**Kick-off: infrared remote-control toy mouse**

We want a furry toy mouse that scurries over hard floors, driven by the infrared handset we already sell. It is a gift for children of 3 and up, who will hold it as much as drive it, so it must feel soft and look alive, with eyes that glow while it is on. We are a toy maker: we assemble on our own benches, mostly by hand, and have tools built where a part deserves one. Plan for 100,000 a year.

What it must do:
- Run forward and back, turn both ways, and spin on the spot.
- Keep between 0.25 and 0.5 m/s on a level floor, from fresh cells to tired ones.
- Obey the handset (38 kHz carrier) from 8 m in a lit room.
- Run for 0.3 h on one set of cells, drawing no more than 0.3 W on a level floor.

What it must fit:
- No more than 105 mm long with its tail, 45 mm wide and 33 mm high.
- No more than 40 g with cells.
- Power from AG13 (LR44) button cells, 11.6 x 5.4 mm, which the handset also takes: three of them, 4.5 V.

What it must survive:
- A hand leaning on its back with 50 N.
- Floor joints with steps of 0.8 mm, and household hair and fluff.
- EN 71-1 and IEC 62115. The cells may be reached only with a tool, the fastener must stay with its cover, and the cover must stay shut against a 10 N pull at any corner.

For our benches: the body, board and drive must come apart for repair without a soldering iron.

Choice of parts, processes and suppliers is open. Please come back with a layout and a verdict on each point above.

---

**What three button cells can drive**

I start with the floor, because it caps the torque. I allow 32 g for the whole mouse, or 0.31 N. If about 70% of that rests on two driven wheels, each carries 0.11 N. On 12 mm rubber tyres with a friction of 0.8, a wheel slips at 0.11 x 0.8 x 6 = 0.53 mN m. More running torque than that is wasted.

Spinning on the spot and turning both ways needs two independent wheels. One motor with a steering wheel that flips over in reverse would be simpler, but it turns only one way and can't spin. So I use two motors, coreless, 6 x 12 mm, wound to 30 ohms so that the cells don't collapse. Each gives 2.6 mN m per amp after 10 mA of idle current. Through 18.96:1 at an assumed 65% efficiency, 29 mA gives 0.019 x 2.6 x 18.96 x 0.65 = 0.6 mN m, just above slip. Stalled at a mean 55 mA, it gives 1.4 mN m.

The ratio comes from three equal stages of 9 to 24 teeth. Two stages would make 7.11:1 and, at 75%, stall at about 0.62 mN m. That barely exceeds slip, with nothing left for tired cells or fluff round an axle. With three, I expect the wheel to turn at 667 rpm, which is 0.42 m/s.

At the edge of slip, the supply adds up to two motors at 29 mA, two eye lamps at 3 mA and 2 mA of logic: 66 mA, or 0.30 W. On a level floor I expect 40 to 60 mA.

**Two drives in one narrow rump**

From a motor's front face to the outside of its tyre I need 10.2 mm for gears, cover and wheel. Motors end to end would therefore take 2 x (12 + 10.2) = 44.4 mm. Even the widest body allowed has only about 40.7 mm inside its plush and shell. So the motors lie side by side above the axle line, with their axes 7.1 mm apart, each running past the middle. The tyres then measure 30.2 mm over their outer faces. Both drives use the same pieces, one set turned half a turn about the vertical.

One acetal gear frame holds both motors in ribbed sleeves, and an acetal cover closes each side. Acetal runs on steel with a little grease, so the holes themselves are the bearings. The wheels' gear faces stand 0.5 mm apart to leave room for end play and tilt. Module 0.3 is small for moulded gears, so I give the teeth 0.1 mm of backlash at 4.95 mm centres. The pinions and compound gears are nylon. The pinion sits 0.05 mm tight on a plain 0.8 mm shaft, a strain of nearly 7%, and nylon takes that better than acetal. Output gears and hubs are acetal, only 0.02 mm tight, and knurls on the axle carry their torque.

The 50 N hand sizes the axles. It presses at x = 41.6 mm from the nose, with the front roller at 7.9 and the axle at 48. The wheels take 50 x 33.7 / 40.1 = 42 N, 21 N each. A rib under the shell's roof rests on the gear frame's top lug, so most of this load goes straight into the frame. Each wheel overhangs the middle of its cover by 2.35 mm, which gives 49 N mm, or 63 MPa in the 2 mm axle. At the step to 1.5 mm it is about 137 MPa. Cold-worked steel wire should yield near 420. Two 1.3 mm pegs locate each cover and share 27 N, about 10 MPa in shear.

In front, a 7.4 mm acetal roller turns on a 1 mm steel pin. A swivelling wheel of that size with 3 mm of trail would sweep a 13.4 mm circle and take the switch's place. The fixed roller has to skid sideways in a spin. With 0.09 N on it, a friction of 0.3 and a 40 mm lever, that costs 1.1 mN m. The tyres can give 2 x 0.088 N x 13.85 mm = 2.4 mN m.

**Cells, board and light**

Flat side by side, the cells would be 34.8 mm wide and need bridges between them. Stacked across the body, they take 16.2 mm and need two contacts. The stack lies between switch and gearbox, in a well 16.8 mm long that opens downward. End walls stop the cells from flattening the contacts, which are hairpins of stainless spring steel. The door is moulded in polycarbonate, with two tongues and one M1.6 screw. The screw's 1.1 mm waist hangs in a 1.25 mm hole, so it stays with the door, and two ribs stiffen the door.

The board is 23 x 20.4 mm, of 0.8 mm FR4, above the well. It carries the controller, a bridge for each motor and the 38 kHz receiver; controller and bridges are not drawn yet. Motors and logic have separate rails, each behind a diode. The controller pauses both motors for 2 ms in every 10, so that the logic rail can recharge during a stall. The receiver stands in a window of the shell, close under the plush, and a 1.5 mm post from the base backs it against a pressing finger. The shell is unpigmented ABS, which passes infrared.

**Fur outside, hair kept out**

Shell and base are moulded ABS with walls of about 1.1 mm. The holes for eyes, ears and nose slant, and each has short upright sides where cavity and core can meet, so the shell's tool needs no slides. The plush is stretched over a pad of the shell's shape, hemmed, trimmed and pierced, then glued on. Its hem rolls under the shell's rim and is pinched to 0.7 mm on the base, which hides its cut edge. Ears and tail are soft TPU. The ears are heat-staked inside the shell, and the tail's root is a ring round a screw tower.

The base plate runs 1.5 mm above the floor. The output gears dip into it, so I close a trough under each to keep hair out of the teeth. These troughs are the lowest fixed points, at 6 - 4.98 = 1.0 mm.

At this volume every plastic piece that we shape ourselves earns a mould. The axles are headed from wire and the contacts stamped. Motors, pins, cells, switch, lamps, plugs and screws are bought.

**On the bench**

Pinions go on the motors and output gears on the axles. Motors, pins, gears and axles go into the frame, and then the covers and wheels go on. The base takes roller, contacts, switch and tail, then the gearbox on one screw and the board on another. The lamps' leads have 55 mm of free length, so the finished body lies beside the base while they are plugged in. Three screws from below close it. No lead crosses a moving joint. Repair runs the same way backwards, with four plugs to pull.

**Verdicts**

- Size: met, 95 mm long of 105, about 40 wide of 45 and 29 high of 33.
- Mass: met on the estimate, 32 g of 40; the first samples must be weighed.
- Soft feel and lively look: plush, ears and tail are chosen for them, but a sample must be judged in the hand.
- Glowing eyes: met while the mouse runs. The lamps share the motors' rail, so they dim when both motors stall: it then falls to 2 V, all that a lamp itself needs, and they light only in the controller's pauses, 2 ms in every 10. Whether that glow is enough must be judged on a sample.
- Movements: met. The motors are matched only by batch and have no encoders, so the mouse may drift off a straight line.
- Speed: 0.42 m/s fresh and an estimated 0.29 on tired cells; to be tested.
- Power: up to 0.30 W by calculation, with little to spare, so it is to be tested.
- Running time: missed on a poor set, to be tested on good ones. 0.3 h takes at most 20 mAh of a nominal 120, but button cells sag badly at 40 to 60 mA. I expect 10 to 30 minutes, so a poor set will miss. Would you rather name silver-oxide SR44 cells, which are the same size and sag less but cost more, or accept a shorter run on poor alkaline ones? At 1.55 V each, SR44 cells would give 0.31 W at 66 mA, which is over the limit, but 0.28 W at the 60 mA that I expect at most on a level floor. Both running time and power must be tested on them, and if they draw more than 0.3 W there, the controller must shorten the motors' pulses. The model that follows has alkaline cells; the others fit it too, but the choice must be settled before the mouse is sold.
- Range of 8 m: to be tested through the plush in a lit room, once the controller is programmed for your handset.
- 50 N on the back: right over the axle, it puts 163 MPa of 420 on the axle's step and 12 MPa on the pegs, where acetal shears near 50, so axles and pegs have margin; the shell's roof needs a press test.
- Steps of 0.8 mm: the troughs clear them by 0.2 mm; the climb itself is to be tested.
- Hair: to be tested. The gears are shut off, but the wheel slots and the roller's fork are open.
- Cells: three AG13, met. Tool-only access: met. Captive screw: less than 0.2 mm of plastic a side holds it, so it is to be tested.
- 10 N at the door's corner: I estimate 33 MPa, too close to what ABS bears. If the door gave way, a child could swallow a cell, so it is moulded in polycarbonate, which yields near 60 MPa, or 1.8 times the estimate. The 10 N pull and the captive screw are to be tested in that.
- EN 71-1 and IEC 62115: to be tested, above all the pull on eyes, ears and nose.
- Repair without soldering: met.
- 100,000 a year: the processes suit it. The tight spot is the three pressed bores, held to 0.035 mm each way. A hub or output gear at the loose limit grips by its knurl alone, so the knurl's height must be set to hold there. A pinion at the tight limit is stretched by 0.085 / 0.715 = 12%, and must be aged on its shaft to see whether it cracks; if so, its bore needs a closer tolerance.

design.py (build123d, millimetres) builds the pieces and their assembly, and ends with product, the parts list, where each made piece names the folder of its shop programs. Its other words: bodies: what moves as one, the first standing still; joins: how the copies of a body hold; joints: a tree, each at 0 in the pose drawn; holds_by: the pair that keeps a setting, or hand, or load; couples: gears, screws, belts and cables; rolls: how it runs on the floor; cables: drawn only; order: each copy with the way it comes from, and how far; show: about six seconds of the product at work; along: threaded on before the wire is fixed; in_place: wound, tied or threaded where it sits; yearly: how many are made in a year; spec: the ratings, loads, sizes and flows of such a product; turn: leaves its place by turning; drives: what moves each axis; tolerances: datums, sizes and fits that matter, by piece. Part 1 of 2:

FILE: design.py
"""Infrared toy mouse: a plush shell on a moulded base, with two geared wheels and a front roller."""
import functools
import math

from build123d import *


# The nose lies at x = 0, the tail points to +x, the left side is -y, the floor is z = 0.
UP = (Align.CENTER, Align.CENTER, Align.MIN)
DOWN = (Align.CENTER, Align.CENTER, Align.MAX)
SIDES = (-1, 1)
DRAFT = 1
LEAN = math.tan(math.radians(DRAFT))
WALL, TAB, RIB = 1.0, 1.2, 0.9  # moulded walls, lugs and tongues, and ribs
LEAD_IN, ROOT_R = 0.2, 0.3

# ---------------------------------------------------------------- body lines
STATIONS = (30, 60, 90, 120, 150)  # angles round a waterline, from the nose, of its half-breadths
WATERLINES = [  # z, front x, rear x, half-breadths
    (4.2, -0.2, 67.4, 7.4, 13.0, 17.7, 17.4, 11.4),
    (9.6, 0.4, 67.0, 7.1, 12.7, 17.4, 17.1, 11.2),
    (14.3, 4.4, 66.1, 6.4, 12.3, 16.6, 16.2, 10.6),
    (18.5, 8.4, 64.5, 5.6, 11.1, 14.9, 14.4, 9.4),
    (22.5, 15.1, 61.4, 4.4, 9.1, 12.1, 11.7, 7.7),
    (26.0, 24.5, 56.6, 3.0, 6.6, 8.5, 8.0, 5.5),
    (28.3, 32.7, 50.2, 1.6, 3.5, 4.5, 4.2, 2.8),
    (29.1, 41.6, 41.6, 0.0, 0.0, 0.0, 0.0, 0.0),
]
LIMBS = [  # swellings of each flank: x, z, half length, height above z, rise
    (23.5, 5, 7, 6.5, 1.0),  # foreleg
    (50, 4, 11, 4.5, 1.0),  # hind foot
    (53, 11, 8.5, 8, 1.3),  # thigh
    (62, 4, 1.5, 9.5, -0.4),  # crease behind the heel
]
HEAD = [(18, 21, 5.5, 7, 0.5), (29, 25, 4, 6, -0.4)]  # the same, for the brow and the nape
SEATS = [  # dimples: middle, radius, depth
    ((19.6, 8.2, 19.3), 3.5, 1.2),  # ear
    ((2.7, 0, 12.4), 3, 0.4),  # nose
    ((42.5, 17.3, 13.5), 3, 0.4), ((44, 15.8, 17), 3, 0.4),  # crease ahead of the thigh
    ((48.5, 16.5, 17), 4, -0.6),  # knee
]
CHIN_X, CHIN_R = 11, 20  # ahead of this the underside sweeps up
RING_POINTS = 96
RINGS_A_WATERLINE, SKIRT_RINGS, SKIRT_DRAFT = 4, 6, 3

FUR = 1.0  # plush with its pile, as a smooth skin
HEM, HEM_IN, HEM_R = 0.7, 1.0, 0.9  # the plush rolls under the shell's rim, is pinched to this height on the base, and ends inside
GLUE = 0.04
SHELL_WALL = 1.1
SHELL_OUT = FUR + GLUE
SHELL_IN = SHELL_OUT + SHELL_WALL

# ---------------------------------------------------------------- face and tail
EYE_AT, EYE_YAW, EYE_RISE = (10.9, 6.6, 16.3), 53, 31
EYE_D = 4.5
EYE_STEM_D, EYE_STEM = 3.8, 2.8
LAMP_D, LAMP_DOME, LAMP_BODY = 1.8, 1.6, (3.3, 2.4, 1.4)  # 1.8 mm LED
LAMP_PITCH, LAMP_LEG, LAMP_LEG_W = 2.54, 1.2, 0.45  # legs cropped
EAR_AT, EAR_YAW, EAR_RISE, EAR_LEAN = (20.3, 8.8, 22.7), 48, 16, 14
EAR_W, EAR_H, EAR_DEPTH, EAR_WALL = 6.6, 8.8, 1.8, 1.0
EAR_PEG_DOWN, EAR_PEG_D, EAR_PEG = 2.4, 2.2, 3.6  # passes freely through its hole
EAR_HEAD_D, EAR_HEAD_H, EAR_HEAD_TILT = 4, 1.2, 20  # the peg's end is heat-staked against the inside of the shell
NOSE_AT, NOSE_RISE = (3.0, 0, 12.0), 46
NOSE_W, NOSE_H, NOSE_DEPTH = 4.8, 3.8, 1.0
NOSE_PEG = 2.6
PEG_D, PEG_PLAY = 2.2, 0.1  # the nose's peg
HOLE_START, HOLE_DEPTH = 1.2, 3.8  # through plush and shell
HOLE_FLAT, NOSE_HOLE_FLAT = 2.2, 1.2  # upright sides of the shell's slanting holes, between which cavity and core shut on each other
WHISKER_D = 0.2
WHISKER_ROOT = (8.6, 2.2, 18.2)
WHISKER_HOLE, WHISKER_LOOP_Z = 1.0, 14.9  # each strand runs through the snout
WHISKERS = {  # bearing of the strand in its holes, then its left and its right end from the root outward
    "front": (180, [(7.3, 4.6, 19.2), (6.0, 6.8, 18.9), (4.8, 9.8, 17.4), (3.9, 14.5, 14.5)], [(7.0, 3.2, 18.6), (5.3, 4.2, 16.8), (3.2, 5.8, 13.7), (1.5, 7.5, 11.0)]),
    "middle": (60, [(7.9, 4.0, 18.4), (6.8, 5.6, 17.4), (6.7, 7.6, 16.4), (8.3, 12.0, 13.9)], [(7.9, 4.0, 18.4), (6.8, 5.6, 17.4), (6.7, 7.6, 16.4), (8.3, 12.0, 13.9)]),
    "rear": (-60, [(9.0, 3.6, 19.6), (9.6, 5.8, 19.2), (12.1, 8.2, 19.7), (17.5, 13.0, 21.0)], [(8.4, 3.2, 19.7), (7.8, 5.0, 19.8), (7.5, 7.4, 19.8), (7.4, 11.0, 19.6)]),
}
TAIL_X, TAIL_Z, TAIL_D = 65, 4.0, 2.3
TAIL_ROWS = [(0, 0, TAIL_D), (4, 0, TAIL_D), (8.5, 0.2, 2.2), (13, 0.6, 2.0), (17.5, 1.0, 1.8), (22, 1.3, 1.6), (26, 1.5, 1.3), (30, 1.5, 1.0)]  # length, droop, diameter
TAIL_EYE_W, TAIL_EYE_H, TAIL_FLARE = 9, 2.8, 15  # its root is an eye round the rear screw tower; the shell's notch flares to find it

# ---------------------------------------------------------------- base
FLOOR, DECK = 1.5, 2.6  # underside and top of the base plate
SHELL_Z = DECK + HEM  # the shell seats on its bosses, which set the pinch on the plush
BASE_LINE = [(1.1, 0), (1.7, 2.7), (3.9, 5.5), (7.5, 8.1), (11.4, 10), (15.3, 11.5), (17.2, 12.4), (19, 13.6), (22.1, 14.6), (26.3, 15.5), (30.4, 16.4), (34.5, 17), (37.7, 17.3),
             (39.6, 18), (41.5, 18.8), (44.6, 19), (48.9, 18.5), (53.1, 17.7), (57, 16.2), (59.9, 14.2), (62.5, 11.3), (64.3, 8.2), (65.6, 4.3), (66.1, 0)]
RIM_R = 0.4
SCREW_D, SCREW_L, SCREW_HEAD_D, SCREW_HEAD_H = 1.7, 5, 3.2, 1.4  # pan-head tapping screw
PILOT_D, CLEAR_D, BOSS_D, RECESS_D = 1.35, 1.9, 3.5, 3.7
TOWERS = [(17.4, -6.8), (17.4, 6.8), (61.3, 0)]  # screws from base to shell
TOWER_SEAT, TOWER_CUP, SHELL_PILOT = 7.5, 0.8, 5.5
BOSS_RIB_L, BOSS_RIB_TURN = 6, 110
SHELL_BOSS_Z, TOWER_D = TOWER_SEAT + WALL, RECESS_D + 2 * RIB
TAIL_BORE = TOWER_D + 2 * (SHELL_BOSS_Z + TOWER_CUP - DECK) * LEAN + PEG_PLAY
LEAD_FORK_X, LEAD_FORK_Z, LEAD_FORK_GAP, LEAD_FORK_L = 18.5, 20, 1.1, 2  # keeps the lamps' leads under the roof, clear of the screw towers

CELL_D, CELL_H, CELL_CAP_D, CELLS = 11.6, 5.4, 8.8, 3  # IEC LR44 (AG13)
WELL_X, WELL_Z, WELL_R, WELL_Y, WELL_MOUTH = 29, 8.5, 6, 8.4, 0.7  # its end walls keep the cells from flattening the contacts
POCKET_Y, POCKET_Z, POCKET_W, POCKET_ROOF, TAG_SLOT, TAG_GROOVE, TAG_LAP = 10, 10.6, 4.6, 1.8, 0.6, 0.12, 0.4  # for a contact, at each end of the well
CONTACT_T, CONTACT_W, CONTACT_R, CONTACT_Z = 0.15, 3.8, 0.6, 3.8  # a hairpin with its bend toward the door, so that a cell meets only a ramp
CONTACT_PATH = [(11.2, 91), (0.2, 86), (4.5, 35), (1.2, 0)]  # tag, bend, leaf, lead-out: straight length and the bend after it
CONTACT_PRELOAD = 12  # degrees by which the leaf stands further out when no cell is in: 1.7 N on the tallest cells and 0.7 N on the shortest
CONTACT_BARB, CONTACT_BARB_AT, CONTACT_BARB_L, CONTACT_EYE_D, CONTACT_EYE_AT = 0.15, 3.9, 1.2, 1.0, 1.55  # from the tag's end
CONTACT_STOP, CONTACT_STOP_AT = 0.3, CONTACT_Z + CONTACT_PATH[0][0] - POCKET_Z  # two shoulders stop it on the pocket's roof
MARK_Y, MARK_L, MARK_W, MARK_DEPTH = 13.2, 3, 0.7, 0.2  # plus and minus, sunk in the belly at the ends of the door
DOOR_L, DOOR_W, DOOR_R, DOOR_PLAY = 14, 20.8, 1.0, 0.15
DOOR_RIB_X, DOOR_RIB_Z = 5, 4.9  # a rib each side of the cells stiffens the door out to its corners
TONGUE_Y, TONGUE_W, TONGUE_OUT, TONGUE_L = 6.4, 3.4, 1.3, 2.7
LUG_AT, LUG_D = (37.9, 3.8), 5.2  # the door's screw
DOOR_SCREW_D, DOOR_SCREW_L, DOOR_THREAD, DOOR_WAIST_D, DOOR_HEAD_H = 1.6, 5, 1.8, 1.1, 1.3  # its waist lets it fall back 2 mm, clear of the insert
LUG_HOLE_D = 1.25  # the screw is wound through once and then hangs behind 0.12 to 0.17 of plastic all round
LUG_SEAT = FLOOR + DOOR_HEAD_H
LUG_TOP = LUG_SEAT + TAB
INSERT_D, INSERT_L = 2.6, 2  # brass heat-set insert M1.6 on a shoulder, drawn at the size of its hole; its larger knurl melts into the wall
INSERT_Z = LUG_SEAT + DOOR_SCREW_L - DOOR_THREAD

SWITCH_X, SWITCH_Z = 17.5, DECK + WALL
SWITCH_L, SWITCH_W, SWITCH_H, SWITCH_PITCH, SWITCH_PIN = 8.5, 3.7, 3.5, 2.5, 3.2
LEVER, LEVER_X, LEVER_Y, SWITCH_TRAVEL = 2, 2, 1.5, 2
SWITCH_POCKET, SWITCH_RECESS_L, SWITCH_PLAY = 2.6, 6.4, 0.2

ROLLER_X, ROLLER_D, ROLLER_W, ROLLER_HUB_W, ROLLER_R, ROLLER_GAP = 7.9, 7.4, 2, 2.5, 0.8, 0.4
ROLLER_PIN_L = 10  # the shell's walls keep the pin in
FORK_D, FORK_W, FORK_GAP, FORK_BORE = 3.3, 6, 3.4, 1.15  # the gap leaves room for the gate's vestige on the roller's hub

# ---------------------------------------------------------------- drive; origin on the axle, x rearward, y up, z out to the wheel
AXLE_X, WHEEL_D, WHEEL_W, WHEEL_GAP = 48, 12, 2.5, 0.6
TYRE_GAP = 0.5  # from the cover, which leaves a little more to the shell, so that the rubber touches neither
AXLE_Z = WHEEL_D / 2
AXLE_D, AXLE_END_D, AXLE_L, AXLE_IN = 2, 1.5, 12, 3  # thick in the cover and the wheel, and stepped down behind the shoulder that stops the gear
AXLE_PLAY, AXLE_PRESS = 0.1, 0.02  # the knurls carry the torque, so the acetal is strained by only 1 to 1.4%
HUB_D, HUB_BOSS_D, HUB_CAP, HUB_RIDGE, HUB_RIDGE_W, TYRE_STRETCH = 9, 4, 0.8, 0.4, 1.0, 0.3  # the cap stops on the axle's end
TREADS, TREAD_D, TYRE_R = 24, 0.5, 0.4
MODULE, PINION_TEETH, WHEEL_TEETH, PRESSURE = 0.3, 9, 24, 20
PINION_FORM = (PINION_TEETH, 0.3, 1.0, 1.5, 0.01)  # teeth; shift, addendum and dedendum in modules; thinning for backlash
WHEEL_FORM = (WHEEL_TEETH, -0.4, 1.0, 1.35, 0.07)  # 0.1 of backlash: free with the centres 0.1 too close, and in full contact 0.1 too wide
WHEEL_TIP = MODULE * (WHEEL_TEETH / 2 + WHEEL_FORM[1] + WHEEL_FORM[2])
STAGE = WHEEL_TEETH / PINION_TEETH
CENTRES = MODULE * (PINION_TEETH + WHEEL_TEETH) / 2
TRAIN_ANGLES = (60, 160, 106)  # from the axle to the second gear, on to the first gear, on to the motor
FACE, PINION_FACE, MOTOR_PINION_FACE, END_PLAY = 1.2, 1.9, 2.2, 0.1
FACE_GAP, THRUST, THRUST_D = 0.5, 0.2, 1.9  # between two wheels, of which end play and tilt take 0.35; the hub that a gear runs on
PIN_D, PIN_L, PIN_IN, PIN_BORE, PIN_SEAT, PIN_BOSS_D = 1, 8, 3.6, 1.06, 1.05, 2.8  # ISO 2338, trapped between frame and cover
MOTOR_D, MOTOR_L, MOTOR_SHAFT, MOTOR_SHAFT_L, MOTOR_NOSE_D, MOTOR_LEADS, BRUSH_CAP = 6, 12, 0.8, 4, 2.2, 2.4, 0.4
MOTOR_BORE, MOTOR_PRESS, MOTOR_RIBS, MOTOR_GRIP, MOTOR_LIP, MOTOR_LIP_D = 6.05, 5.9, 6, 7, 0.8, 4.2  # the can crushes ribs in its sleeve
PINION_BORE = MOTOR_SHAFT - 0.05
PRESS_BAND = 0.035  # each way, on the moulded bores that are pressed on
FRAME_HALF, SLEEVE_R, CASE_WALL, CASE_FOOT, CASE_KNEE = 5.7, 4.2, 1.1, 4.2, 2.7
MOTOR_Z = FRAME_HALF - MOTOR_LIP
FIRST_Z = FRAME_HALF + END_PLAY + THRUST
SECOND_Z = FIRST_Z + FACE + FACE_GAP
OUTPUT_Z = SECOND_Z + FACE + FACE_GAP
SHOULDER_Z = OUTPUT_Z + FACE + THRUST
COVER_IN = SHOULDER_Z + END_PLAY
COVER_OUT = COVER_IN + TAB
WHEEL_OUT = COVER_OUT + TYRE_GAP
COVER_SLOPE_Y, COVER_SLOPE, COVER_CORNER = 8.7, 28, (6.6, 13.4, 9.0)
LEAD_SLOT, LEAD_SLOT_UP, KEEPER_W = 3.4, 0.6, 1.4
KEEPER_Z = MOTOR_L - MOTOR_Z + 2 * END_PLAY  # stops the other side's motor 0.4 short of the second gear
CASE_SCREWS, CASE_LUG_D, CASE_LUG_WEB, LOW_LUG_TURN = [(0, 15.4), (-7.35, -1.35)], 3.7, 2.5, 30
DOWEL_X, DOWEL_Y, DOWEL_D, DOWEL_PLAY, DOWEL_LUG_D = 8.5, 4.2, 1.3, 0.04, 2.8  # two pegs of the frame locate each cover and take the wheel's load
DOWEL_FLAT_X = DOWEL_X + 1  # a flat on the frame's peg lugs keeps the gate's vestige off the board's post, whichever way round the frame goes in
MOUNT_SEAT, MOUNT_CUP, MOUNT_H = FLOOR + 1.45, 0.3, 5.4  # screw from base to gear frame
MOUNT_RIB_Y, MOUNT_RIB_L = 8.2, 5.74  # a rib fits the open foot of each cover within 0.03, and squares the axles to 0.2 degrees
MOUNT_Z, MOUNT_PILOT = MOUNT_SEAT + WALL, MOUNT_H - 0.8
CROWN_RIB_Z, CROWN_RIB_W = AXLE_Z + CASE_SCREWS[0][1] + CASE_LUG_D / 2 + FRAME_HALF * LEAN, 8  # the shell bears on the gear frame's top lug
TROUGH_PLAY = 0.3  # round the output gear, in a trough of the base that shuts the gear room off from the floor

TRAIN = [Vector(0, 0)]
for _angle in TRAIN_ANGLES:
    TRAIN.append(TRAIN[-1] + Vector(CENTRES, 0).rotate(Axis.Z, _angle))
_, SECOND_AT, FIRST_AT, MOTOR_AT = TRAIN
OTHER_MOTOR_AT = Vector(-MOTOR_AT.X, MOTOR_AT.Y)
CASE_BOTTOM = DECK - AXLE_Z

# ---------------------------------------------------------------- board
BOARD_Z, BOARD_T, BOARD_R = 16, 0.8, 0.8
BOARD_LINE = [(16.8, 4.2), (19.9, 4.2), (19.9, 6.6), (26, 10.2), (39.8, 10.2)]  # one half
BOARD_SCREW_AT, BOARD_HOLE_D = (36, 0), 2.0
BOARD_PEGS, BOARD_PEG_D, BOARD_POST_D = [(23.4, -6.4), (23.4, 6.4)], 1.2, 2.4
BOARD_TOP = BOARD_Z + BOARD_T
RECEIVER, RECEIVER_LENS_D, RECEIVER_LENS_AT = (6.95, 5, 2.8), 4, 4.4  # lies on its back, with its lens just under the plush
RECEIVER_X, RECEIVER_Z, RECEIVER_ROOT_PITCH = 26.5, 21.3, 1.9
LEG_X, LEG_PITCH, LEG_W, LEG_HOLE_D, LEG_OUT = 25.2, 2.54, 0.5, 0.9, 0.7  # Vishay Minicast: its square legs are bent down and cropped under the board
RECEIVER_POST_AT, RECEIVER_POST_D = (32.4, 1.3), 1.5  # rises from the base through the board, and backs the receiver against a finger on the plush
WINDOW_L, WINDOW_W = 8.8, 6.2  # the receiver fills it
SOCKET_PITCH, SOCKET_ENDS, SOCKET_W, SOCKET_H = 0.8, 3.0, 2.0, 1.9  # JST SUR
PLUG_ENDS, PLUG_W, PLUG_H, PLUG_IN, PLUG_GRIP = 1.6, 1.2, 1.9, 1.4, 0.02
SUPPLY_SOCKET, EYE_SOCKET = (29.4, 4.9, 0), (22.1, 0, 90)  # x, y and turn
MOTOR_SOCKETS = [(37.5, 6.8, -90), (37.5, -6.8, -90)]  # each on the side where that motor's leads leave
WIRE_D = 0.4  # AWG 32
LAMP_SLACK = [(24, -4.2, 20.4), (28, -5.4, 19.7), (33.5, -4.6, 19.7), (38.5, -3.4, 20.2), (40.6, -0.2, 21.3), (38.4, 2, 22.3), (36, -0.6, 22.8),
              (33.5, -4, 22.6), (28, -4.4, 22), (23.4, -3, 21.9), (20.8, -0.2, 21.5), (LEAD_FORK_X, 0, 21), (15.6, 0, 19.2)]  # from the plug to the lamps


# ================================================================ the body's surface
def waterline(t):
    """The row at place t among the waterlines, on curves that pass through them and never overshoot."""
    k = min(int(t), len(WATERLINES) - 2)
    u, row = t - k, []
    for column, values in enumerate(zip(*WATERLINES)):
        rates = [b - a for a, b in zip(values, values[1:])]
        slopes = [rates[0], *(2 * p * q / (p + q) if p * q > 0 else 0 for p, q in zip(rates, rates[1:])), rates[-1] if column else 0]
        row.append((1 + 2 * u) * (1 - u) ** 2 * values[k] + u * (1 - u) ** 2 * slopes[k] + u * u * (3 - 2 * u) * values[k + 1] + u * u * (u - 1) * slopes[k + 1])
    return row


def bare_point(row, angle):
    """A point of a waterline, at an angle round it from the nose."""
    z, front, rear, *breadths = row
    along, stations = -math.cos(angle), [-math.cos(math.radians(a)) for a in STATIONS]
    breadth = sum(b / math.sqrt(1 - s * s) * math.prod((along - o) / (s - o) for o in stations if o != s) for b, s in zip(breadths, stations))
    return Vector((front + rear) / 2 + (rear - front) / 2 * along, breadth * math.sin(angle), z)


def swelling(p):
    """How far limbs, brow, nape and seats stand out from the bare body."""
    limbs = sum(rise * math.exp(-(((p.X - x) / long) ** 2 + (max(p.Z - z, 0) / high) ** 2) ** 3) for x, z, long, high, rise in LIMBS)
    head = sum(rise * math.exp(-((p.X - x) / long) ** 2 - ((p.Z - z) / high) ** 2) for x, z, long, high, rise in HEAD)
    seats = sum(depth * math.exp(-(math.dist((p.X, abs(p.Y), p.Z), at) / r) ** 2) for at, r, depth in SEATS)
    return limbs * math.tanh(abs(p.Y) / 5) + head - seats


@functools.cache
def surface(t):
    """Points and outward normals of the plush along one waterline."""
    step, out = 0.02, []
    row, above, below = waterline(t), waterline(t + step), waterline(max(t - step, 0))
    for k in range(RING_POINTS):
        a = 2 * math.pi * k / RING_POINTS
        p = bare_point(row, a)
        normal = (bare_point(above, a) - bare_point(below, a)).cross(bare_point(row, a + step) - bare_point(row, a - step)).normalized()
        out.append((p + normal * swelling(p), normal))
    return out


def ring(t, depth, z=None):
    """A closed curve at a depth under the plush; with z it is laid flat at that height."""
    points = [p - n * depth for p, n in surface(t)]
    points = points if z is None else [Vector(p.X, p.Y, z) for p in points]
    return Wire([Edge.make_spline(points, periodic=True, parameters=list(range(RING_POINTS + 1)))])


def skirt(depth, z):
    """The ring at a height near the lowest waterline, with the draft of the flanks."""
    return ring(0, depth + (z - WATERLINES[0][0]) * SKIRT_DRAFT * LEAN, z)


@functools.cache
def dome(depth):
    """The body at a depth under the plush, running on below the floor."""
    top, (low, *_), (second, *_) = len(WATERLINES) - 1, *WATERLINES[:2]
    lower = [skirt(depth, low - k * (second - low) / RINGS_A_WATERLINE) for k in reversed(range(SKIRT_RINGS))]
    upper = [ring(k / RINGS_A_WATERLINE, depth) for k in range(1, top * RINGS_A_WATERLINE)]
    return Solid.make_loft([*lower, *upper, ring(top - 0.08, depth, WATERLINES[-1][0] - depth)])


def over(level):
    """All that lies above a level of the underside, which sweeps up under the chin."""
    with BuildPart() as room:
        with BuildSketch(Plane.XZ):
            with BuildLine():
                chin = JernArc((CHIN_X, level), (-1, 0), CHIN_R, -40)
                Polyline(chin @ 1, (-20, (chin @ 1).Y), (-20, 45), (85, 45), (85, level), chin @ 0)
            make_face()
        extrude(amount=35, both=True)
    return room.part


def facing(at, yaw, rise, side=1, lean=0):
    """A place on the head whose z looks out: yaw from straight ahead toward that side, rise above level; its y points up."""
    out = Vector(-1, 0, 0).rotate(Axis.Y, rise).rotate(Axis.Z, -side * yaw)
    return Plane(origin=(at[0], side * at[1], at[2]), x_dir=Vector(0, 0, 1).cross(out), z_dir=out).location * Rot(0, 0, side * lean)


EYES = [facing(EYE_AT, EYE_YAW, EYE_RISE, side) for side in SIDES]
EARS = [facing(EAR_AT, EAR_YAW, EAR_RISE, side, EAR_LEAN) for side in SIDES]
NOSE = facing(NOSE_AT, 0, NOSE_RISE)
WHISKER_HOLES = [(Pos(WHISKER_ROOT[0], side * WHISKER_ROOT[1], WHISKER_ROOT[2]), WHISKER_HOLE, HOLE_DEPTH) for side in SIDES]  # place, diameter, depth
TRIM_HOLES = [*((eye, EYE_STEM_D + PEG_PLAY, HOLE_DEPTH) for eye in EYES), (NOSE, PEG_D + PEG_PLAY, HOLE_DEPTH),
              *((ear * Pos(0, -EAR_PEG_DOWN, -EAR_DEPTH), EAR_PEG_D + PEG_PLAY, HOLE_DEPTH) for ear in EARS)]


def holes(rows):
    """Round holes, each from just outside its place inward."""
    return [place * Solid.make_cylinder(d / 2, depth + HOLE_START, Plane((0, 0, -depth))) for place, d, depth in rows]


def shell_holes():
    """The slanting holes for eyes, ears and nose, squared at their sides so that the mould draws straight."""
    cutters = []
    for place, d, depth in TRIM_HOLES:
        mouth = Plane(place).offset(HOLE_START)
        with BuildPart() as hole:
            with BuildSketch(Plane(mouth.origin, x_dir=Vector(0, 0, 1).cross(mouth.z_dir), z_dir=mouth.z_dir)):
                Circle(d / 2)
                Rectangle(d + GLUE, NOSE_HOLE_FLAT if place is NOSE else HOLE_FLAT)
            extrude(amount=-HOLE_START - depth)
        cutters.append(hole.part)
    return cutters


def post(x, y, bottom, top, d):
    """A round boss or core with draft, d across at its top."""
    return Solid.make_cone(d / 2 + (top - bottom) * LEAN, d / 2, top - bottom, Plane((x, y, bottom)))


def block(x, y, bottom, top, length, width):
    """A rib or core with draft, length by width at its top."""
    more = 2 * (top - bottom) * LEAN
    return Solid.make_loft([Wire.make_rect(length + m, width + m, Plane((x, y, z))) for m, z in ((more, bottom), (0, top))], ruled=True)


def tail_notch():
    """An arch through the rump, which flares downward."""
    r, flare = TAIL_D / 2 + PEG_PLAY, math.radians(TAIL_FLARE)
    spring, foot = (r * math.cos(flare), TAIL_Z + r * math.sin(flare)), r / math.cos(flare) + TAIL_Z * math.tan(flare)
    with BuildPart() as notch:
        with BuildSketch(Plane.YZ.offset(WATERLINES[0][2] + HOLE_START)):
            with BuildLine():
                arch = ThreePointArc(spring, (0, TAIL_Z + r), (-spring[0], spring[1]))
                Polyline(arch @ 1, (-foot, 0), (foot, 0), arch @ 0)
            make_face()
        extrude(amount=-HOLE_DEPTH - HOLE_START)
    return notch.part


def tail_eye(more=0):
    """The outline of the tail's root, about the rear screw tower."""
    with BuildSketch() as outline:
        Ellipse(TAIL_BORE / 2 + RIB + more, TAIL_EYE_W / 2 + more)
    return outline.sketch


# ================================================================ skin
def deck_z(x):
    """The height of the base's top, which sweeps up under the chin."""
    return DECK + CHIN_R - math.sqrt(CHIN_R ** 2 - max(CHIN_X - x, 0) ** 2)


def hem_corner():
    """What the plush loses at its lower edge as it rolls under the rim."""
    (low, *_), (second, *_) = WATERLINES[:2]
    sections = []
    for k in range(RING_POINTS // 2 + 1):
        p, normal = surface(max(deck_z(surface(0)[k][0].X) + HEM_R - low, 0) / (second - low))[k]
        out = Vector(normal.X, normal.Y).normalized()
        spots = [(p - out * inward * HEM_R, up * HEM_R) for inward, up in ((1.2, -0.05), (0.3, 0.3), (-0.1, 1.3), (-0.6, -0.6))]
        under, middle, above, corner = (Vector(q.X, q.Y, deck_z(q.X) + up) for q, up in spots)
        sections.append(Wire([Edge.make_three_point_arc(under, middle, above), Edge.make_line(above, corner), Edge.make_line(corner, under)]))
    half = Solid.make_loft(sections)
    return [half, half.mirror(Plane.XZ)]


@functools.cache
def fur_room():
    """What the plush wraps: the shell, and under it the opening that the hem leaves, which widens round the tail's eye."""
    openings = (Face(skirt(SHELL_IN + HEM_IN, 0)), Pos(*TOWERS[-1]) * tail_eye(LEAD_IN))
    return [dome(FUR) & over(SHELL_Z - GLUE), *(extrude(opening, deck_z(0), dir=(0, 0, 1)) for opening in openings)]


@functools.cache
def make_fur_cover():  # the whiskers' needle leaves no hole in the knit
    corner, room = hem_corner(), fur_room()
    with BuildPart() as fur:
        add(dome(0) & over(DECK))
        add(corner, mode=Mode.SUBTRACT)
        for hollow in room:
            add(hollow, mode=Mode.SUBTRACT)
        add([tail_notch(), *holes(TRIM_HOLES)], mode=Mode.SUBTRACT)
    return fur.part


@functools.cache
def shell_bosses():
    """The three screw bosses inside the shell, each tied to the wall by a rib; the rib that leads a hand's weight into the gear frame; the fork for the lamps' leads."""
    height = WATERLINES[-1][0] - SHELL_BOSS_Z
    with BuildPart() as bosses:
        for x, y in TOWERS:
            with Locations((x, y, SHELL_BOSS_Z)):
                Cone(BOSS_D / 2, BOSS_D / 2 + height * LEAN, height, align=UP)
                Cylinder(PILOT_D / 2, SHELL_PILOT, align=UP, mode=Mode.SUBTRACT)
            with Locations(Location((x, y, SHELL_BOSS_Z + 2 * TOWER_CUP), (0, 0, math.copysign(BOSS_RIB_TURN, y) if y else 0))):
                add(Rot(180, 0, 0) * block((BOSS_RIB_L + BOSS_D) / 2 - RIB / 2, 0, -height / 2, 0, BOSS_RIB_L, RIB))
        with Locations((AXLE_X, 0, CROWN_RIB_Z)):
            add(Rot(180, 0, 0) * block(0, 0, CROWN_RIB_Z - WATERLINES[-1][0], 0, WALL, CROWN_RIB_W))
        with Locations(*((LEAD_FORK_X, side * (LEAD_FORK_GAP + RIB) / 2, LEAD_FORK_Z) for side in SIDES)):
            add(Rot(180, 0, 0) * block(0, 0, LEAD_FORK_Z - WATERLINES[-1][0], 0, LEAD_FORK_L, RIB))
    return bosses.part & dome(SHELL_OUT + SHELL_WALL / 2)


def window():
    """The receiver stands in this, so that it sees over the shell's back; the plush covers it."""
    with BuildPart() as opening:
        with BuildSketch(Plane.XY.offset(BOARD_TOP)):
            with Locations((RECEIVER_X + WINDOW_L / 2 - (WINDOW_W - RECEIVER[1]) / 2, 0)):
                RectangleRounded(WINDOW_L, WINDOW_W, WALL)
        extrude(amount=WATERLINES[-1][0] - BOARD_TOP, taper=-DRAFT)
    return opening.part


@functools.cache
def make_shell():
    with BuildPart() as shell:
        add(dome(SHELL_OUT) & over(SHELL_Z))
        add(dome(SHELL_IN), mode=Mode.SUBTRACT)
        add(shell_bosses())
        add([tail_notch(), window(), *shell_holes(), *holes(WHISKER_HOLES)], mode=Mode.SUBTRACT)
    return shell.part


def ear_with_peg(length):
    lip = EAR_WALL / 2
    with BuildPart() as ear:
        with BuildSketch(Plane.XZ):
            with BuildLine():
                back = Spline((0, -EAR_DEPTH), (EAR_W / 2, -lip / 2), tangents=((1, 0), (0, 1)), tangent_scalars=(1.6, 0.8))
                rim = JernArc(back @ 1, (0, 1), lip, 150)
                bowl = Spline(rim @ 1, (0, EAR_WALL - EAR_DEPTH), tangents=(rim % 1, (-1, 0)))
                Line(bowl @ 1, back @ 0)
            make_face()
        revolve(axis=Axis.Z)
        scale(by=(1, EAR_H / EAR_W, 1), about=(0, 0, 0))
        with Locations((0, -EAR_PEG_DOWN, -EAR_DEPTH / 2)):
            Cylinder(EAR_PEG_D / 2, length - EAR_DEPTH / 2, align=DOWN)
        chamfer(ear.edges().sort_by(Axis.Z)[0], LEAD_IN)
    return ear.part


def make_ear():
    with BuildPart() as head:
        Cylinder(EAR_HEAD_D / 2, EAR_HEAD_H, align=DOWN)
        fillet(head.edges().sort_by(Axis.Z)[0], EAR_HEAD_H * 0.7)
    with BuildPart() as ear:
        add(ear_with_peg(EAR_PEG + EAR_HEAD_H / 2))
        with Locations(Location((0, -EAR_PEG_DOWN, -EAR_PEG), (-EAR_HEAD_TILT, 0, 0))):
            add(head.part)
    return ear.part


def make_eye():
    with BuildPart() as eye:
        Sphere(EYE_D / 2, arc_size1=0, align=UP)
        Cylinder(EYE_STEM_D / 2, EYE_STEM, align=DOWN)
        with Locations((0, 0, -EYE_STEM)):  # takes the lamp's dome
            Cylinder(LAMP_D / 2 + PEG_PLAY, LAMP_DOME + 0.6, align=UP, mode=Mode.SUBTRACT)
    return eye.part


def make_nose():
    with BuildPart() as nose:
        with BuildSketch(Plane.XZ):
            Ellipse(NOSE_H / 2, NOSE_DEPTH)
            Rectangle(NOSE_H, NOSE_H, align=Align.MIN, mode=Mode.INTERSECT)
        revolve(axis=Axis.Z)
        scale(by=(NOSE_W / NOSE_H, 1, 1), about=(0, 0, 0))
        Cylinder(PEG_D / 2, NOSE_PEG, align=DOWN)
        chamfer(nose.edges().sort_by(Axis.Z)[0], LEAD_IN)
    return nose.part


def make_whisker(name):
    bearing, left, right = WHISKERS[name]
    aside = Vector((WHISKER_HOLE - WHISKER_D) / 2 - GLUE, 0, 0).rotate(Axis.Z, bearing)
    x, y, z = WHISKER_ROOT
    with BuildPart() as whisker:
        with BuildLine() as strand:
            feet = []
            for side, points in zip(SIDES, (left, right)):
                root = Vector(x + aside.X, side * (y + aside.Y), z + 0.1 + aside.X * 0.8)
                feet.append(Vector(root.X, root.Y, WHISKER_LOOP_Z))
                Line(feet[-1], root)
                free = [Vector(px, side * py, pz) for px, py, pz in points]
                Spline(root, *free, tangents=((0, 0, 1), free[-1] - free[-2]))
            ThreePointArc(feet[0], (feet[0].X, 0, feet[0].Z - feet[1].Y), feet[1])
        path = strand.wire()
        with BuildSketch(Plane(path @ 0, z_dir=path % 0)):
            Circle(WHISKER_D / 2)
        sweep(path=path)
    return whisker.part


def make_tail():
    tip_d, tower = TAIL_ROWS[-1][2], TOWERS[-1][0] - TAIL_X
    with BuildPart() as tail:
        for x, down, d in TAIL_ROWS:
            with BuildSketch(Plane.YZ.offset(x)):
                with Locations((0, -down)):
                    Circle(d / 2)
        loft()
        fillet(tail.faces().sort_by(Axis.X)[-1].edges(), tip_d * 0.4)
        extrude(tail.faces().sort_by(Axis.X)[0], RIB)
        extrude(Pos(tower, 0) * tail_eye(), TAIL_EYE_H / 2, both=True)
        with Locations(Location((tower, 0, -TAIL_EYE_H / 2), (180, 0, 0))):
            CounterSinkHole(TAIL_BORE / 2, TAIL_BORE / 2 + ROOT_R)
    return tail.part


# ================================================================ base and door
def arch(r, half_length, bottom):
    """The cell well's form: a half round on drafted walls, lying across the body."""
    foot, top = r + (WELL_Z - bottom) * LEAN, WELL_Z + r + 1
    with BuildPart() as form:
        with BuildSketch(Plane.XZ):
            with BuildLine():
                Polyline((WELL_X - r, WELL_Z), (WELL_X - foot, bottom), (WELL_X + foot, bottom), (WELL_X + r, WELL_Z))
                ThreePointArc((WELL_X + r, WELL_Z), (WELL_X, WELL_Z + r), (WELL_X - r, WELL_Z))
            make_face()
        extrude(amount=half_length + 1, both=True)
        add(block(WELL_X, 0, bottom, top, 4 * r, 2 * (half_length - (top - WELL_Z) * LEAN)), mode=Mode.INTERSECT)
    return form.part


def door_outline(more):
    with BuildSketch() as outline:
        with Locations((WELL_X, 0)):
            RectangleRounded(DOOR_L + 2 * more, DOOR_W + 2 * more, DOOR_R + more)
    return outline.sketch


def lug_outline(more):
    with BuildSketch() as outline:
        with Locations(LUG_AT):
            Circle(LUG_D / 2 + more)
            Rectangle(LUG_AT[0] - WELL_X - DOOR_RIB_X, LUG_D + 2 * more, align=(Align.MAX, Align.CENTER))
    return outline.sketch


def troughs(more=0):
    """The room round both output gears, where they dip into the base."""
    width = FACE + 2 * (TROUGH_PLAY + more)
    return [drive * Solid.make_cylinder(WHEEL_TIP + TROUGH_PLAY + more, width, Plane((0, 0, OUTPUT_Z + (FACE - width) / 2))) for drive in DRIVES]


@functools.cache
def base_hollows():
    """All that opens to the underside of the base, but for the slots of the wheels, the roller and the switch lever."""
    with BuildPart() as hollows:
        add(arch(WELL_R, WELL_Y, FLOOR))
        for z, more in ((DECK, WELL_MOUTH), (DECK + WALL, 0)):  # lead-in for the end cells
            with BuildSketch(Plane.XY.offset(z)):
                with Locations((WELL_X, 0)):
                    Rectangle(2 * WELL_R, 2 * (WELL_Y + more))
        loft()
        add(block(WELL_X, 0, FLOOR, POCKET_Z, POCKET_W, 2 * POCKET_Y))
        for length, width in ((CONTACT_W - 2 * TAG_LAP, TAG_SLOT), (CONTACT_W + CONTACT_BARB, TAG_GROOVE)):  # the tag's slot, with a tight groove for each barbed edge
            add([block(WELL_X, side * (POCKET_Y - POCKET_ROOF * LEAN - width / 2), POCKET_Z, POCKET_Z + POCKET_ROOF, length, width) for side in SIDES])
        extrude(Pos(Z=FLOOR) * door_outline(DOOR_PLAY), DECK - FLOOR)
        extrude(Pos(Z=FLOOR) * lug_outline(DOOR_PLAY), LUG_TOP - FLOOR)
        with Locations((*LUG_AT, LUG_TOP)):
            Cylinder(CLEAR_D / 2, INSERT_Z - LUG_TOP, align=UP)
        with Locations(*((WELL_X - DOOR_L / 2 - DOOR_PLAY, side * TONGUE_Y, DECK) for side in SIDES)):
            Box(2, TONGUE_W + 2 * DOOR_PLAY, TAB + DOOR_PLAY + 0.5, align=(Align.MIN, Align.CENTER, Align.MIN))
        for (x, y), seat in [*((at, TOWER_SEAT) for at in TOWERS), ((AXLE_X, 0), MOUNT_SEAT)]:
            add(post(x, y, FLOOR, seat, RECESS_D))
            with Locations((x, y, seat)):
                Cylinder(CLEAR_D / 2, WALL, align=UP)
        with BuildSketch(Plane.XY.offset(FLOOR)):
            with Locations((SWITCH_X, 0)):
                RectangleRounded(SWITCH_RECESS_L, SWITCH_W, 0.8)
        extrude(amount=DECK - FLOOR)
        with BuildSketch(Plane.XY.offset(FLOOR)):  # the cells' plus faces left
            with Locations(*((WELL_X, side * MARK_Y) for side in SIDES)):
                Rectangle(MARK_L, MARK_W)
            with Locations((WELL_X, -MARK_Y)):
                Rectangle(MARK_W, MARK_L)
        extrude(amount=MARK_DEPTH)
    return hollows.part


@functools.cache
def make_base():
    with BuildPart() as base:
        with BuildSketch():
            with BuildLine():
                Spline(*BASE_LINE[::-1], *((x, -y) for x, y in BASE_LINE[1:-1]), periodic=True)
            make_face()
        extrude(amount=WELL_Z, dir=(0, 0, 1))
        add(over(FLOOR) - over(DECK), mode=Mode.INTERSECT)
        underside = [face for face in base.faces() if face.normal_at().Z < -0.5]
        fillet([edge for face in underside for edge in face.edges() if edge.geom_type != GeomType.LINE], RIM_R)

        # cell well, with a ledge for the door and a pocket for each contact
        extrude(Pos(Z=DECK) * door_outline(DOOR_PLAY + WALL), WALL)
        with Locations(*((WELL_X - DOOR_L / 2, side * TONGUE_Y, DECK) for side in SIDES)):
            Box(4, TONGUE_W + 2 * DOOR_PLAY, WALL, align=UP, mode=Mode.SUBTRACT)
        add(arch(WELL_R + WALL, WELL_Y + WALL, DECK))
        add(block(WELL_X, 0, DECK, POCKET_Z + POCKET_ROOF, POCKET_W + 2 * WALL, 2 * (POCKET_Y + WALL)))
        extrude(Pos(Z=DECK) * lug_outline(DOOR_PLAY + RIB), LUG_TOP + RIB - DECK)
        add(post(*LUG_AT, LUG_TOP, INSERT_Z + INSERT_L, 2 * INSERT_D))

        # screw towers, gearbox seat and board posts
        for x, y, top, d in [*((x, y, SHELL_BOSS_Z + TOWER_CUP, TOWER_D) for x, y in TOWERS), (AXLE_X, 0, MOUNT_Z + MOUNT_CUP, RECESS_D + 2 * WALL)]:
            add(post(x, y, DECK, top, d))
            fillet(base.edges(Select.LAST).filter_by(GeomType.CIRCLE).group_by(Axis.Z)[0], ROOT_R)
        with Locations(*((AXLE_X, side * MOUNT_RIB_Y, DECK) for side in SIDES)):
            Box(MOUNT_RIB_L, WALL, WALL, align=UP)
        chamfer(base.edges(Select.LAST).filter_by(Axis.Y).group_by(Axis.Z)[-1], ROOT_R)
        add([blister - over(DECK) for blister in troughs(RIB)])
        add(post(*BOARD_SCREW_AT, DECK, BOARD_Z, BOSS_D))
        add(post(*RECEIVER_POST_AT, WELL_Z, RECEIVER_Z - PEG_PLAY / 2, RECEIVER_POST_D))
        for x, y in BOARD_PEGS:
            add(post(x, y, WELL_Z, BOARD_Z, BOARD_POST_D))
            with Locations((x, y, BOARD_Z)):
                Cone(BOARD_PEG_D / 2, BOARD_PEG_D / 2 - 0.1, BOARD_T + 0.4, align=UP)

        # switch pocket, and the roller's fork, which two ribs tie to it
        add(block(SWITCH_X + LEAD_IN, 0, DECK, SWITCH_Z + SWITCH_POCKET, SWITCH_L + SWITCH_PLAY + 2 * (WALL + LEAD_IN), SWITCH_W + SWITCH_PLAY + 2 * WALL))
        with BuildSketch(Plane.XZ):
            with Locations((ROLLER_X, ROLLER_D / 2)):
                Circle(FORK_D / 2)
                Rectangle(FORK_D, ROLLER_D / 2 - DECK, align=(Align.CENTER, Align.MAX))
        extrude(amount=FORK_W / 2, both=True)
        with Locations(*((ROLLER_X, side * (FORK_W - TAB) / 2, DECK) for side in SIDES)):
            Box(SWITCH_X - SWITCH_L / 2 - ROLLER_X - WALL / 2, TAB, (ROLLER_D + FORK_D) / 2 - DECK, align=(Align.MIN, Align.CENTER, Align.MIN))

        add(base_hollows(), mode=Mode.SUBTRACT)
        with Locations(*((x, y, SHELL_BOSS_Z) for x, y in TOWERS), (AXLE_X, 0, MOUNT_Z)):
            Cone(BOSS_D / 2 + PEG_PLAY, BOSS_D / 2 + LEAD_IN, TOWER_CUP, align=UP, mode=Mode.SUBTRACT)
        with Locations((AXLE_X, 0, MOUNT_Z)):  # the axle bosses lie across this seat
            Box(CLEAR_D + 0.4, 2 * BOSS_D, WALL, align=UP, mode=Mode.SUBTRACT)
        with Locations((*BOARD_SCREW_AT, BOARD_Z)):
            Cylinder(PILOT_D / 2, SCREW_L - BOARD_T + 0.6, align=DOWN, mode=Mode.SUBTRACT)
        with Locations((*LUG_AT, INSERT_Z + INSERT_L)):
            Cylinder(INSERT_D / 2, INSERT_L, align=DOWN, mode=Mode.SUBTRACT)
            Cone(INSERT_D / 2, INSERT_D / 2 + LEAD_IN, LEAD_IN, align=DOWN, mode=Mode.SUBTRACT)
        with Locations((SWITCH_X, 0, SWITCH_Z)):
            Box(SWITCH_L + SWITCH_PLAY, SWITCH_W + SWITCH_PLAY, SWITCH_POCKET, align=UP, mode=Mode.SUBTRACT)
            Box(LEVER_X + SWITCH_TRAVEL + 1, LEVER_Y + 1, WALL, align=DOWN, mode=Mode.SUBTRACT)
        with BuildSketch():
            with Locations((ROLLER_X, 0)):
                RectangleRounded(ROLLER_D + 2 * ROLLER_GAP, FORK_GAP, 0.5)
        extrude(amount=ROLLER_D, mode=Mode.SUBTRACT)
        with Locations(Location((ROLLER_X, 0, ROLLER_D / 2), (90, 0, 0))):
            Cylinder(FORK_BORE / 2, FORK_W, mode=Mode.SUBTRACT)

        # wheel slots, and beside them the closed troughs for the output gears
        add(troughs(), mode=Mode.SUBTRACT)
        chord = 2 * math.sqrt(AXLE_Z ** 2 - (AXLE_Z - DECK) ** 2)
        with BuildSketch():
            with Locations(*((AXLE_X, side * (WHEEL_OUT + WHEEL_W / 2)) for side in SIDES)):
                RectangleRounded(chord + 2 * WHEEL_GAP, WHEEL_W + 2 * WHEEL_GAP, 0.8)
        extrude(amount=DECK, mode=Mode.SUBTRACT)
    return base.part


def make_battery_door():
    front = WELL_X - DOOR_L / 2
    with BuildPart() as door:
        extrude(Pos(Z=FLOOR) * door_outline(0), DECK - FLOOR)
        extrude(Pos(Z=FLOOR) * lug_outline(0), LUG_TOP - FLOOR)
        with Locations(*((WELL_X + way * DOOR_RIB_X, 0, DECK) for way in SIDES)):
            Box(TAB, 2 * (WELL_Y - DOOR_PLAY), DOOR_RIB_Z - DECK, align=UP)
        with Locations(Location((WELL_X, 0, DECK + CELL_D / 2), (90, 0, 0))):  # the ribs cradle the cells
            Cylinder(CELL_D / 2, DOOR_W, mode=Mode.SUBTRACT)
        with Locations(*((front - TONGUE_OUT, side * TONGUE_Y, DECK) for side in SIDES)):
            Box(TONGUE_L, TONGUE_W, TAB + DOOR_PLAY, align=(Align.MIN, Align.CENTER, Align.MIN))
            Box(TONGUE_OUT, TONGUE_W, DOOR_PLAY, align=(Align.MIN, Align.CENTER, Align.MIN), mode=Mode.SUBTRACT)
        chamfer(door.edges().filter_by(Axis.Y).group_by(Axis.X)[0].group_by(Axis.Z)[0], 0.3)
        with Locations((*LUG_AT, FLOOR)):
            Cylinder(LUG_D / 2 - RIB, DOOR_HEAD_H, align=UP, mode=Mode.SUBTRACT)
            Cylinder(LUG_HOLE_D / 2, LUG_TOP, align=UP, mode=Mode.SUBTRACT)
    return door.part


def contact_tag():
    """The middle plane of the contact's tag: origin at its end, y along the strip."""
    tag, first = CONTACT_PATH[0]
    heading = Vector(-1, 0).rotate(Axis.Z, -first)
    corner = Vector(-CONTACT_R - CONTACT_T, 0) + heading.rotate(Axis.Z, -90) * (CONTACT_R + CONTACT_T / 2)
    return Plane(corner - heading * tag, x_dir=(0, 0, 1), z_dir=heading.rotate(Axis.Z, 90))


def make_cell_contact():
    """Lies against the back of its pocket: origin on that wall where the bend starts, x out from the cells, y down."""
    tag_plane = contact_tag()
    end, heading = tag_plane.origin, tag_plane.y_dir
    with BuildPart() as contact:
        with BuildLine() as middle:
            at = end
            for length, bend in CONTACT_PATH:
                at = Line(at, at + heading * length) @ 1
                if bend:
                    at = JernArc(at, heading, CONTACT_R + CONTACT_T / 2, bend) @ 1
                    heading = heading.rotate(Axis.Z, bend)
        with BuildSketch(Plane(end, x_dir=(0, 0, 1), z_dir=tag_plane.y_dir)):
            Rectangle(CONTACT_W, CONTACT_T)
        sweep(path=middle.wire())
        with BuildSketch(tag_plane):
            with Locations((0, CONTACT_BARB_AT)):
                Polygon((-CONTACT_W / 2, -CONTACT_BARB_L), (CONTACT_W / 2, -CONTACT_BARB_L), (CONTACT_W / 2 + CONTACT_BARB, 0), (-CONTACT_W / 2 - CONTACT_BARB, 0), align=None)
            with Locations((0, CONTACT_STOP_AT)):
                Rectangle(CONTACT_W + 2 * CONTACT_STOP, CONTACT_BARB_L, align=(Align.CENTER, Align.MIN))
        extrude(amount=CONTACT_T / 2, both=True)
        with Locations(tag_plane * Pos(0, CONTACT_EYE_AT)):
            Cylinder(CONTACT_EYE_D / 2, 2 * CONTACT_T, mode=Mode.SUBTRACT)
    return contact.part


def make_roller():
    with BuildPart() as roller:
        Cylinder(ROLLER_D / 2, ROLLER_W)
        fillet(roller.edges().filter_by(GeomType.CIRCLE), ROLLER_R)
        Cylinder(PIN_BOSS_D / 2, ROLLER_HUB_W)
        Hole((PIN_D + 0.2) / 2)
    return roller.part


# ================================================================ gearbox
def gear_outline(teeth, shift, addendum, dedendum, thinning):
    """Involute teeth, the first on +x."""
    pitch = MODULE * teeth / 2
    base, root, tip = pitch * math.cos(math.radians(PRESSURE)), pitch + MODULE * (shift - dedendum), pitch + MODULE * (shift + addendum)
    involute = lambda r: math.tan(math.acos(base / r)) - math.acos(base / r)
    thickness = MODULE * (math.pi / 2 + 2 * shift * math.tan(math.radians(PRESSURE))) - thinning
    half = lambda r: thickness / 2 / pitch + involute(pitch) - involute(max(r, base))
    point = lambda r, a: (r * math.cos(a), r * math.sin(a))
    start = max(base, root)
    radii = [start + (tip - start) * f for f in (0, 0.1, 0.3, 0.6, 1)]
    with BuildSketch() as outline:
        with BuildLine():
            for k in range(teeth):
                mid, following = (2 * math.pi * j / teeth for j in (k, k + 1))
                for way in SIDES:
                    Spline(*(point(r, mid + way * half(r)) for r in radii))
                    if root < base:
                        Line(point(root, mid + way * half(root)), point(base, mid + way * half(base)))
                ThreePointArc(point(tip, mid - half(tip)), point(tip, mid), point(tip, mid + half(tip)))
                ThreePointArc(point(root, mid + half(root)), point(root, (mid + following) / 2), point(root, following - half(root)))
        make_face()
    return outline.sketch


def make_motor_pinion():
    """Pressed on by a flat anvil, which stops on the shaft's end, flush with the pinion's nose."""
    with BuildPart() as pinion:
        extrude(gear_outline(*PINION_FORM), MOTOR_PINION_FACE, dir=(0, 0, 1))
        Cylinder(THRUST_D / 2, MOTOR_SHAFT_L - MOTOR_LIP, align=UP)
        with Locations(Rot(180, 0, 0)):
            CounterSinkHole(PINION_BORE / 2, PINION_BORE / 2 + LEAD_IN)
    return pinion.part


def make_compound_gear():
    with BuildPart() as gear:
        extrude(gear_outline(*WHEEL_FORM), FACE, dir=(0, 0, 1))
        extrude(gear_outline(*PINION_FORM), FACE + PINION_FACE, dir=(0, 0, 1))
        Cylinder(THRUST_D / 2, THRUST, align=DOWN)
        with Locations(Location((0, 0, -THRUST), (180, 0, 0))):
            CounterSinkHole(PIN_BORE / 2, PIN_BORE / 2 + LEAD_IN / 2)
    return gear.part

def make_output_gear():
    bore = (AXLE_END_D - AXLE_PRESS) / 2
    with BuildPart() as gear:
        extrude(gear_outline(*WHEEL_FORM), FACE, dir=(0, 0, 1))
        Cylinder(HUB_BOSS_D / 2, FACE + THRUST, align=UP)
        with Locations((0, 0, FACE + THRUST)):
            CounterSinkHole(bore, bore + LEAD_IN / 2)
    return gear.part


def case_form(bottom, top, inset, sleeves=True, draft=DRAFT):
    """The gear case's outline from bottom to top, inset at the frame's face; with inset, it is open toward the base."""
    solids, sections = [], []
    side, foot = SLEEVE_R - MOTOR_AT.X, CASE_BOTTOM - bool(inset)
    slope = (side - CASE_FOOT) / (CASE_KNEE - CASE_BOTTOM)
    insets = [inset + (z - FRAME_HALF) * math.tan(math.radians(draft)) for z in (bottom, top)]
    for z, d in zip((bottom, top), insets):
        rise = 0 if inset else (z - bottom) * LEAN
        half = [(CASE_FOOT + (foot + rise - CASE_BOTTOM) * slope - d * math.hypot(1, slope), foot + rise), (side - d, CASE_KNEE + d * (math.hypot(1, slope) - 1) / slope), (side - d, MOTOR_AT.Y - (z - bottom) * math.tan(math.radians(draft)))]
        sections.append(Wire.make_polygon([*((x, y, z) for x, y in half), *((-x, y, z) for x, y in half[::-1])]))
    solids.append(Solid.make_loft(sections, ruled=True))
    if sleeves:
        solids += [Solid.make_cone(SLEEVE_R + 0.02 - insets[0], SLEEVE_R + 0.02 - insets[1], top - bottom, Plane((at.X, at.Y, bottom))) for at in (MOTOR_AT, OTHER_MOTOR_AT)]
    return solids


def case_lugs(bottom, top):
    """The lugs for the cover's two screws and two pegs, each with a web to the case."""
    (top_x, top_y), (low_x, low_y) = CASE_SCREWS
    with BuildPart() as lugs:
        with BuildSketch(Plane.XY.offset(top)):
            with Locations((top_x, top_y - CASE_LUG_WEB / 2)):
                SlotCenterToCenter(CASE_LUG_WEB, CASE_LUG_D, rotation=90)
            with Locations(Location((low_x, low_y), LOW_LUG_TURN)):
                Circle(CASE_LUG_D / 2)
                Rectangle(CASE_LUG_WEB, CASE_LUG_D, align=(Align.MIN, Align.CENTER))
            with Locations(Location((-DOWEL_X, DOWEL_Y), 0), Location((DOWEL_X, DOWEL_Y), 180)):
                Circle(DOWEL_LUG_D / 2)
                Rectangle(DOWEL_LUG_D / 2, DOWEL_LUG_D, align=(Align.MIN, Align.CENTER))
        extrude(amount=bottom - top, taper=-DRAFT)
    return lugs.part


@functools.cache
def frame_side():
    """Half of the gear frame, from its middle web out to one cover."""
    with BuildPart() as half:
        add(case_form(0, FRAME_HALF, 0, sleeves=False))
        add(case_lugs(0, FRAME_HALF))
        for side in SIDES:
            split(bisect_by=Plane((side * DOWEL_FLAT_X, 0, 0), z_dir=(side, 0, LEAN)), keep=Keep.BOTTOM)
        add(case_form(WALL / 2, FRAME_HALF, CASE_WALL, sleeves=False, draft=-DRAFT), mode=Mode.SUBTRACT)
        add(case_form(0, FRAME_HALF, 0)[1:])
        add(post(0, 0, 0, KEEPER_Z, AXLE_END_D + AXLE_PLAY + 2 * WALL))
        add(post(FIRST_AT.X, FIRST_AT.Y, 0, FRAME_HALF, PIN_BOSS_D))
        add(post(SECOND_AT.X, SECOND_AT.Y, 0, SECOND_Z - THRUST - END_PLAY, PIN_BOSS_D))
        with Locations(Location(SECOND_AT + Vector(0, 0, FRAME_HALF - END_PLAY), TRAIN_ANGLES[1]) * Pos(THRUST_D / 2, 0)):  # a flat on this boss clears the first gear, and leaves the thrust face whole
            Box(PIN_BOSS_D, PIN_BOSS_D, SECOND_Z, rotation=(0, -DRAFT, 0), align=(Align.MIN, Align.CENTER, Align.MIN), mode=Mode.SUBTRACT)
        with Locations(*((side * DOWEL_X, DOWEL_Y, FRAME_HALF) for side in SIDES)):
            Cylinder(DOWEL_D / 2, TAB, align=UP)
        chamfer(half.edges(Select.LAST).group_by(Axis.Z)[-1], LEAD_IN)
    return half.part


def motor_seat():
    """The room for a motor's can, down from its front face, with the ribs that grip it."""
    with BuildPart() as seat:
        with BuildSketch():
            Circle(MOTOR_BORE / 2)
            with PolarLocations((MOTOR_PRESS + WALL) / 2, MOTOR_RIBS):
                Circle(WALL / 2, mode=Mode.SUBTRACT)
        extrude(amount=-MOTOR_GRIP)
    return seat.part


@functools.cache
def make_gear_frame():
    mount, entry, bearing, seat = MOUNT_Z - AXLE_Z, FRAME_HALF + MOTOR_Z - MOTOR_GRIP, SECOND_Z - AXLE_IN, motor_seat()
    bore = (AXLE_END_D + AXLE_PLAY) / 2
    with BuildPart() as frame:
        with Locations(Rot(0, 0, 0), Rot(0, 180, 0)):
            add(frame_side())
        with Locations((0, mount + MOUNT_CUP + 0.05, 0)):  # the web clears the base's seat
            Box(RECESS_D + 2 * (WALL + ROOT_R), MOUNT_H, WALL, align=(Align.CENTER, Align.MAX, Align.CENTER), mode=Mode.SUBTRACT)
        with Locations(Location((0, mount, 0), (-90, 0, 0))):
            Cylinder(BOSS_D / 2, MOUNT_H, align=UP)
            Cylinder(PILOT_D / 2, MOUNT_PILOT, align=UP, mode=Mode.SUBTRACT)
        for turn in (Rot(0, 0, 0), Rot(0, 180, 0)):
            with Locations(turn):
                with Locations(MOTOR_AT + Vector(0, 0, MOTOR_Z)):
                    add(seat, mode=Mode.SUBTRACT)
                    Cone(MOTOR_LIP_D / 2, MOTOR_LIP_D / 2 + 0.1, MOTOR_LIP, align=UP, mode=Mode.SUBTRACT)
                with Locations(MOTOR_AT - Vector(0, 0, FRAME_HALF)):
                    Cone(MOTOR_BORE / 2 + entry * LEAN, MOTOR_BORE / 2, entry, align=UP, mode=Mode.SUBTRACT)
                    Cone(MOTOR_D / 2 + 0.3, MOTOR_D / 2, 0.3, align=UP, mode=Mode.SUBTRACT)
                with Locations(*(at + Vector(0, 0, PIN_IN - END_PLAY) for at in (FIRST_AT, SECOND_AT))):
                    Cylinder(PIN_SEAT / 2, PIN_L, align=UP, mode=Mode.SUBTRACT)
                with Locations((0, 0, AXLE_IN - END_PLAY)):
                    Cone(bore, bore + bearing * LEAN * 0.6, bearing, align=UP, mode=Mode.SUBTRACT)
                with Locations((0, 0, KEEPER_Z)):
                    Cone(bore, bore + LEAD_IN, LEAD_IN, align=DOWN, mode=Mode.SUBTRACT)
                with Locations(*CASE_SCREWS):
                    Cone(PILOT_D / 2 - FRAME_HALF * LEAN * 0.6, PILOT_D / 2, FRAME_HALF, align=UP, mode=Mode.SUBTRACT)
    return frame.part


def cover_slope(inset):
    """The plane of the cover's roof where it falls away under the shell."""
    return Plane(origin=(0, COVER_SLOPE_Y, COVER_OUT), x_dir=(1, 0, 0), z_dir=Vector(0, 0, 1).rotate(Axis.X, -COVER_SLOPE)).offset(-inset)


@functools.cache
def cover_room():
    with BuildPart() as room:
        add(case_form(FRAME_HALF, COVER_IN, CASE_WALL))
        split(bisect_by=cover_slope(TAB), keep=Keep.BOTTOM)
    return room.part
